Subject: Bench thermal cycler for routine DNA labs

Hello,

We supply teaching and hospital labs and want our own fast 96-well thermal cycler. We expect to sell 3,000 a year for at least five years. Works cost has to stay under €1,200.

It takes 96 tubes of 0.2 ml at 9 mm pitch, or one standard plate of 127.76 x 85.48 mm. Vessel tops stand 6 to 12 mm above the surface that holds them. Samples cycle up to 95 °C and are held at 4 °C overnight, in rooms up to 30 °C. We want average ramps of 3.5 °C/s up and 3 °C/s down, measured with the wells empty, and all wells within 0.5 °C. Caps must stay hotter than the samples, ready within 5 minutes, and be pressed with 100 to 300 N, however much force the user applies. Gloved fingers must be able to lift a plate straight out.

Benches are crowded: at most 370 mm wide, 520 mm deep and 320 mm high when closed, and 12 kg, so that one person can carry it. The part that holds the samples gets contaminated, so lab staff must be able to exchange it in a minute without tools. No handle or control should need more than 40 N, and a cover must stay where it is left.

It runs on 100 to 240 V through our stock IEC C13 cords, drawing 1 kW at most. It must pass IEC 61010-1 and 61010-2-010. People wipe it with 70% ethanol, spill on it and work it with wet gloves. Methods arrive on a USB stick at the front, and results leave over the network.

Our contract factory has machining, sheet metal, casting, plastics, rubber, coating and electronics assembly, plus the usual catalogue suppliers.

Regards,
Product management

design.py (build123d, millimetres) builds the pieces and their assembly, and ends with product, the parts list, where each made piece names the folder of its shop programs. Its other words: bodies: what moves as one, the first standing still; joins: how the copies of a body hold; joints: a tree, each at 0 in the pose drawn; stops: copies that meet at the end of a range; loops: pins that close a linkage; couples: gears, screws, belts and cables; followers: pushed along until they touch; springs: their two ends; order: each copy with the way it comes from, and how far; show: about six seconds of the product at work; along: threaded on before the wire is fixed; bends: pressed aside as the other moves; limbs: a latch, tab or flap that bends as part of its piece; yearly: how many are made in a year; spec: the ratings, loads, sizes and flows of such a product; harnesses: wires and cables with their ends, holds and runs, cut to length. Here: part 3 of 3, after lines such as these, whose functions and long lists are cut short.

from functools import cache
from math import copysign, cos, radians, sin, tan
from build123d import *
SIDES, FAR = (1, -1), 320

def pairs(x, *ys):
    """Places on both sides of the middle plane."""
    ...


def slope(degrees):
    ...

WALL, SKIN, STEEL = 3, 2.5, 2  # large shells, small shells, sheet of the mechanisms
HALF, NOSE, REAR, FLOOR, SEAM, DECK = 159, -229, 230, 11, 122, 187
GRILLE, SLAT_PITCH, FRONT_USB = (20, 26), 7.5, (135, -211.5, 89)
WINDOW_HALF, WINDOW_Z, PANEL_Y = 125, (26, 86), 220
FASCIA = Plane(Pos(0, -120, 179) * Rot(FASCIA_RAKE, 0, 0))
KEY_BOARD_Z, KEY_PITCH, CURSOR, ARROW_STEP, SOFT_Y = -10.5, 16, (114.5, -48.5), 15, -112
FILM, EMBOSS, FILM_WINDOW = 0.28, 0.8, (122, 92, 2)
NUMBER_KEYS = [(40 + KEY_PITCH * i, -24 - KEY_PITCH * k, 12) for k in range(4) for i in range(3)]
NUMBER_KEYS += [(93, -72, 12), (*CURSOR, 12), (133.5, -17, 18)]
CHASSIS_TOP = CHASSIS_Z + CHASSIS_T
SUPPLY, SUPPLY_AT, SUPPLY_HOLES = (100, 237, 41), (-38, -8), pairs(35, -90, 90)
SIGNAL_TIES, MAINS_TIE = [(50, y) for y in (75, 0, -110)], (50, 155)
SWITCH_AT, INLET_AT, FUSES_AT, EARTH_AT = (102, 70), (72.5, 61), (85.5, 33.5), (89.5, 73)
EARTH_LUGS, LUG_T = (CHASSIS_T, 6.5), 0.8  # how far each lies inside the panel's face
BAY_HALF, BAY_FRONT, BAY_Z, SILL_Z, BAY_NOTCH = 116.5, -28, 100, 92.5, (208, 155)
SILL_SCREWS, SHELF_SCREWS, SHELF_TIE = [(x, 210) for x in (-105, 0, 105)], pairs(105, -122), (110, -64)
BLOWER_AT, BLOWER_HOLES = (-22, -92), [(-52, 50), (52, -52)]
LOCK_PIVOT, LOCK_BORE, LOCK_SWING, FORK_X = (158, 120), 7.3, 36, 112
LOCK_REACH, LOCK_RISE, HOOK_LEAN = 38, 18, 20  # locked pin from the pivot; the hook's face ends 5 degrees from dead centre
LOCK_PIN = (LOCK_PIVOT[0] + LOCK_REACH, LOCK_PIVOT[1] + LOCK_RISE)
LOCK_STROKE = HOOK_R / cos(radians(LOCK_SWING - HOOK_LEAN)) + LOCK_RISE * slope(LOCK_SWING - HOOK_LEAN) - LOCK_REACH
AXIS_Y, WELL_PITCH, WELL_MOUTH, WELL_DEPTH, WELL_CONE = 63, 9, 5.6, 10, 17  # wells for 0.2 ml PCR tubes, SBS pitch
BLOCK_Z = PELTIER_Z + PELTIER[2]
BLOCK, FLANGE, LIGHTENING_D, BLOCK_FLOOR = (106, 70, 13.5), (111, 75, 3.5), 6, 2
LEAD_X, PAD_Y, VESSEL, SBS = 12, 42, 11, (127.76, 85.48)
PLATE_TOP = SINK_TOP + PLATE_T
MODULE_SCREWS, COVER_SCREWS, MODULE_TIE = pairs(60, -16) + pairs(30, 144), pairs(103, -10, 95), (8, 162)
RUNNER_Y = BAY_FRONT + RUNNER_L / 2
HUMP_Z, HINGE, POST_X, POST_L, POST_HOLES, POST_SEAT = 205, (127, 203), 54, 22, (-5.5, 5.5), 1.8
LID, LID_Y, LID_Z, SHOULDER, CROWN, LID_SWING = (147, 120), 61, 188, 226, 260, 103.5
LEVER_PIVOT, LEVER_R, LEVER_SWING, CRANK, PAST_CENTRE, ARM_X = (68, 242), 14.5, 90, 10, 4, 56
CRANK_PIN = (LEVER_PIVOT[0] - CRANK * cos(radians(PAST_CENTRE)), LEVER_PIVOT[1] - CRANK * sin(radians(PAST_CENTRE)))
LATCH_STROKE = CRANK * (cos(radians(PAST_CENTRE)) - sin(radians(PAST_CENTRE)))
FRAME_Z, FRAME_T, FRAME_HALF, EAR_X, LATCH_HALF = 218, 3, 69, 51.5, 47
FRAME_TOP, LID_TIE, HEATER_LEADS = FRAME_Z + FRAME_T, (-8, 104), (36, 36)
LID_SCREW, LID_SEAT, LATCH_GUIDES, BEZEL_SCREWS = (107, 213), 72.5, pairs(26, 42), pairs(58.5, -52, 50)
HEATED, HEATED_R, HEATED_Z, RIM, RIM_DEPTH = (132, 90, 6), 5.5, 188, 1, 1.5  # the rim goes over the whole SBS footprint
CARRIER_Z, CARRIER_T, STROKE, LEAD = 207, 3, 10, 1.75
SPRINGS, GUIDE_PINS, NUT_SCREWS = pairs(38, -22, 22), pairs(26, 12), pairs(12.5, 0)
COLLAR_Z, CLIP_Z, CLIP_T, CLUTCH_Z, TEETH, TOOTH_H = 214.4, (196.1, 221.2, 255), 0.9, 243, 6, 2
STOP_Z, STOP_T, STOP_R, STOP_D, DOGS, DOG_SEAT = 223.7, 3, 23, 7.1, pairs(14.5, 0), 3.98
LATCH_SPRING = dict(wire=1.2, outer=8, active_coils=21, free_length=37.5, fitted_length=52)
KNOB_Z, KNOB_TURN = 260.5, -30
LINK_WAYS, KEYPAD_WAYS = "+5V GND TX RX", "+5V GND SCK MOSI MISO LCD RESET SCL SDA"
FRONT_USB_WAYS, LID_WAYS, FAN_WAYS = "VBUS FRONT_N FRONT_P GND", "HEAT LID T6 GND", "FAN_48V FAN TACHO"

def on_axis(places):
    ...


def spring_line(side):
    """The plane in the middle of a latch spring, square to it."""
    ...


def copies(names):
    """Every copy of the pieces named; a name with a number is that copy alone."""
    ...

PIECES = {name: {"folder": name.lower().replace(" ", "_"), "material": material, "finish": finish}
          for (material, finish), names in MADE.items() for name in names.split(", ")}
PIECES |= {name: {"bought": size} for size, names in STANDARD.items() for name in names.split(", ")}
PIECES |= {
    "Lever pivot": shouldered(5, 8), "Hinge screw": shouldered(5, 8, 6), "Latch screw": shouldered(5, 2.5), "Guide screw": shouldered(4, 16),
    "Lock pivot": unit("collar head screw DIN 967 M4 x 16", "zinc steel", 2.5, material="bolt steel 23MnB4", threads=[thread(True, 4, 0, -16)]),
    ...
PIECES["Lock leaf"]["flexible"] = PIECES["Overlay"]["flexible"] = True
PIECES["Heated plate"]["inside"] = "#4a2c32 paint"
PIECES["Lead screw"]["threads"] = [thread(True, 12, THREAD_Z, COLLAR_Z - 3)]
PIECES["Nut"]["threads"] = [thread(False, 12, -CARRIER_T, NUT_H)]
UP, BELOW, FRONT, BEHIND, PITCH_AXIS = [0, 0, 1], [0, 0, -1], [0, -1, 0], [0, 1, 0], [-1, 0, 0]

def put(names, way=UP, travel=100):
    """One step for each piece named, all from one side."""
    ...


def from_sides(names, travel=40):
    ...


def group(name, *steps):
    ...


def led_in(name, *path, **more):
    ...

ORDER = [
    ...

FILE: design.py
    *group("chassis", put("Chassis"), put("Bay nut", BELOW, 20), put("Earth stud", BEHIND), put("Inlet nut", FRONT, 30),
           put("Mains inlet, Inlet screw, Fuse holder", BEHIND), put("Power supply, Spacer"), put("Supply screw, Spacer screw", BELOW),
           put("Earth nut-1, Earth nut-2", FRONT, 30), [{"put": copies("Mains switch, Rocker"), "from": BEHIND, "travel": 40}],
           led_in("@processor", [0, -22, 0], [0, 0, 60]), put("Processor screw")),
    *group("keypad", put("Keypad board, Display, Side keys, Soft keys, Number keys", FASCIA.z_dir)),
    *group("top", put("Top shell, Fascia"), put("Screen seal", -FASCIA.z_dir, 30),
           led_in("@keypad", list(FASCIA.z_dir * -14), [0, 0, -120]), put("Keypad screw", -FASCIA.z_dir, 30),
           put("Overlay", FASCIA.z_dir), put("Bay seal", BEHIND)),
    *put("Tub"), *put("Rear foot, Front foot", BELOW, 30), *put("Right band", [1, 0, 0], 40), *put("Left band", [-1, 0, 0], 40),
    *[{"put": copies("Band screw")[k::2], "from": [-s, 0, 0], "travel": 15} for k, s in enumerate(SIDES)],
    *led_in("@chassis", [0, -8, 0], [0, 0, 180]), *put("Chassis screw"), *put("Left intake, Right intake, Front USB socket", FRONT),
    *put("@bay, Bay screw", UP, 160),
    *led_in("@module", [0, LOCK_STROKE - 0.3, 0], [0, 0, 120]),
    *put("Pivot nut", BEHIND), *from_sides("Lock spacer, Lock pivot", 20),
    *led_in("@top", [0, 0, 34], [0, -15, 0], [0, 0, 170]), *put("Shell screw", BELOW, 180),
]

TURNS = 360 * STROKE / LEAD
CONTACT = 360 * (HEATED_Z - BLOCK_Z - BLOCK[2] - VESSEL) / LEAD


def joint(name, kind, on, moves, place, axis, end, **more):
    return {"name": name, "type": kind, "on": on, "moves": moves, "at": list(place), "axis": axis, **more} | ({"range": [0, end]} if end else {})


def joined(how, to, names):
    return [[copy, f"{to}-1", how] for copy in copies(names)]


def plug(board_name, ref, **more):
    return {"board": f"{board_name} board-1", "ref": ref, **more}


def terminals(copy, by, out, row, names, places):
    return {"on": copy, "by": by, "at": [sum(c) / len(places) for c in zip(*places)], "out": out, "row": row, "pins": dict(zip(names.split(), places))}


def panel_tags(copy, by, middle, depth, names, offsets):
    return terminals(copy, by, FRONT, [1, 0, 0], names, [[middle[0] + x, PANEL_Y - depth, middle[1] + z] for x, z in offsets])


def earth_lug(k):
    return terminals("Earth stud-1", "ring M4", BELOW, FRONT, "PE", [[EARTH_AT[0], PANEL_Y - EARTH_LUGS[k], EARTH_AT[1]]])


def supply_screws(end, names, first=10):
    y = SUPPLY_AT[1] + end * (SUPPLY[1] / 2 - 6)
    return terminals("Power supply-1", "fork M4", [0, end, 0], UP, names,
                     [[SUPPLY_AT[0] + first + 10 * k, y, CHASSIS_TOP + 24] for k in range(len(names.split()))])


def lead(copy, place, out):
    return {"on": copy, "by": "lead", "at": place, "out": out}


def tie(copy, place, along):
    return {"tie": copy, "at": place, "along": along}


def shelf_tie(side, off):
    return tie("Bay-1", [side * SHELF_TIE[0], SHELF_TIE[1], BAY_Z - WALL - off], [1, 0, 0]) | {"after": "@bay"}


def straight(a, b, nets, size, amps):
    """Pin to pin; the first two wires carry the power."""
    colours = "red black white green blue yellow orange violet grey".split()
    return [[net, f"{a}.{k + 1}", f"{b}.{k + 1}", f"{size} {colours[k]}", amps if k < 2 else 0.1] for k, net in enumerate(nets.split())]


HARNESSES = [
    {"name": "Earth", "after": "Supply screw-4",  # first on the stud, under a nut of its own
     "ends": {"inlet": panel_tags("Mains inlet-1", "spade 4.8", INLET_AT, 16, "PE", [(-4, 0)]), "stud": earth_lug(0)},
     "runs": [["inlet", 75, "stud"]],
     "wires": [["PE", "inlet.PE", "stud.PE", "AWG16 green-yellow 600 V"]]},
    {"name": "Supply earth", "after": "Earth nut-1",
     "ends": {"stud": earth_lug(1), "supply": supply_screws(1, "PE", 0)},
     "runs": [["stud", 185, [88, 190, 52], [20, 165, 55], "supply"]],
     "wires": [["PE", "supply.PE", "stud.PE", "AWG16 green-yellow 600 V"]]},
    {"name": "Mains", "after": "Mains switch-1",
     "ends": {"inlet": panel_tags("Mains inlet-1", "spade 4.8", INLET_AT, 16, "L N", [(3, -7), (3, 7)]),
              "fuses": panel_tags("Fuse holder-1", "solder", FUSES_AT, 30, "L N L1 N1", pairs(6, -2.5, 2.5)),
              "switch": panel_tags("Mains switch-1", "spade 4.8", SWITCH_AT, 15, "L1 N1 L2 N2", pairs(4, -4, 4)),
              "supply": supply_screws(1, "N2 L2")},
     "holds": {"tie": tie("Chassis-1", [*MAINS_TIE, CHASSIS_TOP + 2.5], [1, 0, 0])},
     "runs": [["inlet", 50, "fuses"], ["fuses", 60, "switch"], ["switch", 95, "tie", 100, "supply"]],
     "wires": [[pole + n, f"{a}.{pole}{n}", f"{b}.{pole}{n}", f"AWG18 {colour} 600 V", 8.5] for pole, colour in (("L", "brown"), ("N", "blue"))
               for n, a, b in (("", "inlet", "fuses"), ("1", "fuses", "switch"), ("2", "switch", "supply"))]},
    {"name": "Power", "after": "Supply screw-4",
     "ends": {"supply": supply_screws(-1, "1 2"), "driver": plug("Driver", "J1", after="@bay")},
     "holds": {"tie": shelf_tie(-1, 4)},
     "runs": [["supply", 160, [-50, -140, 72], [-85, -80, 82], "tie", 95, "driver"]],
     "wires": straight("supply", "driver", "IN48 GND", "AWG14 silicone", 15)},
    {"name": "Signals", "after": "Front USB socket-1",
     "ends": {"link": plug("Processor", "J1"), "panel": plug("Processor", "J2"), "hub": plug("Processor", "J3"),
              "driver": plug("Driver", "J3", after="@bay"), "keypad": plug("Keypad", "J1"),
              "port": lead("Front USB socket-1", [FRONT_USB[0], FRONT_USB[1] + 20, FRONT_USB[2]], BEHIND)},
     "holds": {f"tie{k}": tie("Chassis-1", [*place, CHASSIS_TOP + 4.2], BEHIND) for k, place in enumerate(SIGNAL_TIES)} | {"shelf": shelf_tie(1, 2.5)},
     "runs": [["link", 100, "tie0"], ["panel", 115, "tie0"], ["hub", 130, "tie0"], ["tie0", 80, "tie1", 115, "tie2"],
              ["tie1", 135, "shelf", 110, [120, -66, 165], "driver"], {"via": ["tie2", 160, [50, -135, 60], [60, -150, 90], [80, -175, 90], "keypad"], "cover": "braid"},
              {"via": ["tie2", 155, [85, -148, 75], "port"], "cover": "twisted"}],
     "wires": straight("link", "driver", LINK_WAYS, "AWG22", 2) + straight("panel", "keypad", KEYPAD_WAYS, "AWG26", 0.5)
     + straight("hub", "port", FRONT_USB_WAYS, "AWG26", 0.5)},
    {"name": "Blower", "after": "Driver screw-4",
     "ends": {"blower": lead("Blower-1", [BLOWER_AT[0] + 51, BLOWER_AT[1] - 30, BAY_Z + 22], [0.87, -0.5, 0]), "driver": plug("Driver", "J4")},
     "runs": [["blower", 95, [72, -122, 150], "driver"]],
     "wires": straight("driver", "blower", FAN_WAYS, "AWG24", 0.5)},
    {"name": "Lid", "after": "Clip-3",
     "ends": {"heater": lead("Lid heater-1", [HEATER_LEADS[0] - 7, AXIS_Y + HEATER_LEADS[1], HEATED_Z + HEATED[2] + 3], [-1, 0, 0]),
              "module": plug("Module", "J2")},
     "holds": {"tie": tie("Lid frame-1", [*LID_TIE, FRAME_Z - 2.5], [1, 0, 0]), "foot": tie("Module plate-1", [*MODULE_TIE, PLATE_TOP + 2.5], [1, 0, 0])},
     # The slack under the hump lets cover and lid be held off for plugging.
     "runs": [["heater", 55, "tie", 165, [-20, 112, 206], [-8, HINGE[0] - 2, 202], [0, 136, 194], [45, 160, 178], [35, MODULE_TIE[1], 156], "foot", 80, "module"]],
     "wires": straight("module", "heater", LID_WAYS, "AWG24 silicone", 2.1)},
]


def act(name, joint_name, grip, place, by, *curve, hold="Tub-1"):
    return {"act": name, "joint": joint_name, "from": curve[0][0], "to": curve[-1][0], "grip": grip, "at": list(place), "hold": hold,
            "by": by, "curve": [list(point) for point in curve], "source": "worked"}


GRIP_AT, KNOB_AT, RUN_KEY = (0, -30, 236), (0, AXIS_Y, KNOB_Z + 12), NUMBER_KEYS[-1]
LEVER_LOADS = [*copies("Latch spring"), copies("Lever washer-1, Right arm"), copies("Lever washer-2, Left arm")]
LID_FRICTION = [[washer, "Lid frame-1"] for washer in copies("Friction washer, Hinge washer")]
ACTS = [
    act("lock the module", "lock", "Lock bar-1", (0, REAR, 168), [[leaf, "Bay-1"] for leaf in copies("Lock leaf")] + ["contacts of the plug"],
        (LOCK_SWING, 6), (22, 10), (12, 14), (7, 22), (0, 10)),
    act("switch on", "switch", "Rocker-1", (SWITCH_AT[0], PANEL_Y + 4.6, SWITCH_AT[1] + 5), ["toggle spring of the switch"], (0, 2), (8, 6), (12, 0), (22, -2)),
    act("raise the lever", "lever", "Lever-1", GRIP_AT, LEVER_LOADS, (0, 3.5), (20, 0), (55, -3.5), (LEVER_SWING, -2.5)),
    act("open the lid", "lid", "Lever-1", GRIP_AT, LID_FRICTION, (0, 16), (60, 12), (LID_SWING, 8)),
    act("plate in nest", "load", "PCR plate-1", (SBS[0] / 2, AXIS_Y, 180), [copies("PCR plate, Block")], (230, -0.2), (1, -0.2), (0, 3)),
    act("close the lid", "lid", "Lever-1", GRIP_AT, LID_FRICTION, (LID_SWING, 13), (60, 9.5), (0, 5.5)),
    act("lower the lever", "lever", "Lever-1", GRIP_AT, LEVER_LOADS, (LEVER_SWING, 5), (55, 7), (20, 4), (0, 1)),
    act("tighten the heated lid", "knob", "Knob-1", KNOB_AT, [*copies("Plate spring"), copies("Nut, Lead screw")],
        (0, 60), (CONTACT, 60), (CONTACT + 10, 220), (CONTACT + 180, 370)),
    act("overtighten until the knob clicks", "slip", "Knob-1", KNOB_AT, ["Clutch spring-1", copies("Driven ring, Driving ring")],
        (0, 380), (24, 480), (35, 130), (55, 130), (60, 0)),
    act("key press", "key", "Number keys-1", FASCIA.from_local_coords((*RUN_KEY[:2], EMBOSS)), ["dome of the switch"], (0, 0), (1.7, 1.5), (2.4, 3.5), (2.8, 2.8), (3.2, 4)),
]

product = {
    "name": "96-well thermal cycler",
    "yearly": 3000,
    "pieces": PIECES,
    "bodies": {
        "base": copies("Tub"),
        "rocker": copies("Rocker"),
        "bar": copies("Lock bar, Lock yoke, Lock leaf, Bar screw, Lock spacer, Lock pivot, Pivot nut"),
        "module": copies("Module plate, Lock pin, Runner, Runner screw, Heat sink, Sink screw, Board standoff, Module board, Module plug, "
                         "Board screw, Gasket, Peltier element, Thermistor, Block, Block seal, Retainer, Disc springs, Clamp screw, Strike, "
                         "Strike screw, Module cover, Cover screw, Hinge post, Post screw, Hinge washer, Hinge screw, Friction washer, "
                         "Strike post, Rim seal, Block fuse, Sink thermostat, Sink thermistor"),
        "samples": copies("PCR plate"),
        "lid": copies("Lid frame, Lid shell, Knob label, Lid screw, Bezel standoff, Bezel, Bezel screw, Latch washer, Latch screw, Lever spacer, Lever washer, Lever pivot, "
                      "Anchor-3, Anchor-4, Latch spring"),
        "latch": copies("Latch, Anchor-1, Anchor-2"),
        "lever": copies("Lever, Grip, Grip screw, Right arm, Left arm, Crank pin"),
        "screw": copies("Lead screw, Thrust washer, Clip, Stop arm, Dog pin, Clutch spring"),
        "clutch": copies("Driven ring"),
        "knob": copies("Knob, Driving ring"),
        "carrier": copies("Pressure plate, Nut, Nut screw, Guide pin, Stop pin, Plate spring"),
        "platen": copies("Heated plate, Lid heater, Guide screw"),
    },
    "joins": [
        *joined("glue", "Tub", "Left intake, Right intake, Rear foot, Front foot"),
        *joined("glue", "Module board", "Gasket"), *joined("glue", "Top shell", "Fascia, Bay seal"),
        *joined("glue", "Fascia", "Overlay, Screen seal"), *joined("glue", "Retainer", "Rim seal"),
        *joined("glue", "Block", "Thermistor, Block fuse"), *joined("glue", "Heated plate", "Lid heater"),
        *joined("glue", "Lid shell", "Knob label"),
        *joined("snap", "Chassis", "Fuse holder, Mains switch"), *joined("snap", "Right intake", "Front USB socket"),
        *joined("snap", "Driving ring", "Knob"), *joined("press", "Stop arm", "Dog pin"),
        *joined("press", "Chassis", "Earth stud, Bay nut, Inlet nut"), *joined("press", "Module plate", "Board standoff, Lock pin"),
        *joined("press", "Lid frame", "Bezel standoff"), *joined("press", "Pressure plate", "Guide pin, Stop pin"),
        *joined("weld", "Right arm", "Crank pin-1"), *joined("weld", "Left arm", "Crank pin-2"),
        *joined("solder", "Processor board", "Network socket, USB B socket, USB A socket, Serial socket"),
        *joined("solder", "Module board", "Module plug, Peltier element, Thermistor, Block fuse, Sink thermostat, Sink thermistor"),
        *joined("solder", "Driver board", "Module socket"), *joined("solder", "Keypad board", "Display"),
    ],
    "joints": [
        joint("switch", "hinge", "base", "rocker", (SWITCH_AT[0], PANEL_Y, SWITCH_AT[1]), [1, 0, 0], 22, holds_by=copies("Rocker, Mains switch")),
        joint("lock", "hinge", "base", "bar", (0, *LOCK_PIVOT), PITCH_AXIS, LOCK_SWING, holds_by=copies("Lock leaf-1, Bay")),
        joint("seat", "slide", "base", "module", (0, RUNNER_Y, BAY_Z), BEHIND, LOCK_STROKE, lifts_off=True),
        joint("lid", "hinge", "module", "lid", (0, *HINGE), PITCH_AXIS, LID_SWING, after={"lever": LEVER_SWING}, holds_by=copies("Hinge washer-1, Lid frame")),
        # The latch springs hold the lever down past centre, and throw it fully up.
        joint("lever", "hinge", "lid", "lever", (0, *LEVER_PIVOT), PITCH_AXIS, LEVER_SWING),
        joint("latch", "slide", "lid", "latch", (0, LATCH_GUIDES[0][1], FRAME_TOP), BEHIND, LATCH_STROKE) | {"range": [-0.05, LATCH_STROKE]},  # from dead centre
        joint("knob", "hinge", "lid", "screw", (0, AXIS_Y, FRAME_Z), BELOW, TURNS),
        joint("slip", "hinge", "screw", "knob", (0, AXIS_Y, CLUTCH_Z), BELOW, None, holds_by=copies("Driven ring, Driving ring")),
        joint("clutch", "slide", "screw", "clutch", (0, AXIS_Y, CLUTCH_Z), BELOW, TOOTH_H + 0.5),
        joint("press", "slide", "lid", "carrier", (0, AXIS_Y, CARRIER_Z), BELOW, STROKE),
        joint("float", "slide", "carrier", "platen", (0, AXIS_Y, CARRIER_Z), UP, 3),
        joint("load", "slide", "module", "samples", (0, AXIS_Y, BLOCK_Z), UP, 230, loose=True, after={"lever": LEVER_SWING, "lid": LID_SWING}),
    ],
    "stops": [{"joint": name, "at": value, "between": copies(pair)} for name, value, pair in (
        ("lid", LID_SWING, "Lid shell, Module cover"), ("lever", 0, "Right arm, Lid shell"), ("lever", LEVER_SWING, "Crank pin-1, Lid shell"),
        ("seat", 0, "Runner-1, Bay"), ("seat", LOCK_STROKE, "Runner-1, Bay"), ("lock", LOCK_SWING, "Lock yoke, Bay"),
        ("knob", 0, "Stop arm, Stop pin"), ("press", STROKE, "Nut, Clip-1"))],
    "limbs": [{"name": "key", "of": "Number keys-1", "box": [[RUN_KEY[0] - 10, RUN_KEY[1] - 10, 2], [RUN_KEY[0] + 10, RUN_KEY[1] + 10, 12]],
               "at": list(FASCIA.from_local_coords((RUN_KEY[0], RUN_KEY[1] + 10, KEY_BOARD_Z + 6))), "axis": [1, 0, 0], "range": [0, 3.2]}],
    "loops": [
        {"type": "slot", "between": ["bar", "module"], "at": [FORK_X - 1, *LOCK_PIN], "axis": [1, 0, 0], "along": [0, -slope(HOOK_LEAN), 1]},
        {"type": "slot", "between": ["latch", "lever"], "at": [LATCH_HALF - 1, *CRANK_PIN], "axis": [1, 0, 0], "along": UP},
    ],
    "couples": [{"follows": "press", "drive": "knob", "ratio": LEAD / 360, "between": copies("Nut, Lead screw"), "left": True}],
    "followers": [{"joint": "clutch", "between": copies("Driven ring, Driving ring"), "toward": -1},
                  {"joint": "float", "between": copies("Heated plate, PCR plate"), "toward": -1}],
    "bends": [[leaf, "Bay-1"] for leaf in copies("Lock leaf")],
    "springs": [{"copy": "Clutch spring-1", "from": ["screw", [0, AXIS_Y, STOP_Z + STOP_T]], "to": ["clutch", [0, AXIS_Y, CLUTCH_Z - 3]]},
                *[{"copy": copy} | {end: [body, list(spring_line(s).offset(way * LATCH_SPRING["fitted_length"] / 2).origin)]
                                    for end, body, way in (("from", "latch", -1), ("to", "lid", 1))} for copy, s in zip(copies("Latch spring"), SIDES)],
                *[{"copy": copy, "from": ["platen", [*place, HEATED_Z + HEATED[2]]], "to": ["carrier", [*place, CARRIER_Z]]}
                  for copy, place in zip(copies("Plate spring"), on_axis(SPRINGS))]],
    "order": ORDER,
    "harnesses": HARNESSES,
    "spec": {"size": [330, 460, 279], "grams": 10000, "volts": 230, "watts": 850, "hot": {"Lid heater-1": 105} | dict.fromkeys(copies("Block, Peltier element"), 100),
             "mates": [["Block-1", "tube 0.2 hole"], ["Block-1", "pitch 9"]], "wetted": ["PCR plate-1"], "meets": ["water", "ethanol"], "range_c": [0, 100],
             "flows": [{"of": "air", "in": [80, -185, 60], "out": [0, 195, 125]}],
             "work": [{"drive": "knob", "by": "hand", "out": "press", "travel": STROKE, "newtons": 150},
                      {"drive": "lock", "by": "hand", "out": "seat", "travel": round(LOCK_STROKE, 1), "newtons": 40}],
             "loads": [{"on": "Block-1", "newtons": 260, "way": BELOW}, {"on": "Strike-1", "newtons": 135, "way": UP}],  # when the clutch slips
             "acts": ACTS},
    "show": [{"move": {"lever": LEVER_SWING}, "seconds": 0.8}, {"move": {"lid": LID_SWING}, "seconds": 1.2},
             {"move": {"lid": 0}, "seconds": 1.2}, {"move": {"lever": 0}, "seconds": 0.8},
             {"move": {"knob": CONTACT + 180}, "seconds": 1.2}, {"light": True, "seconds": 1}],
}
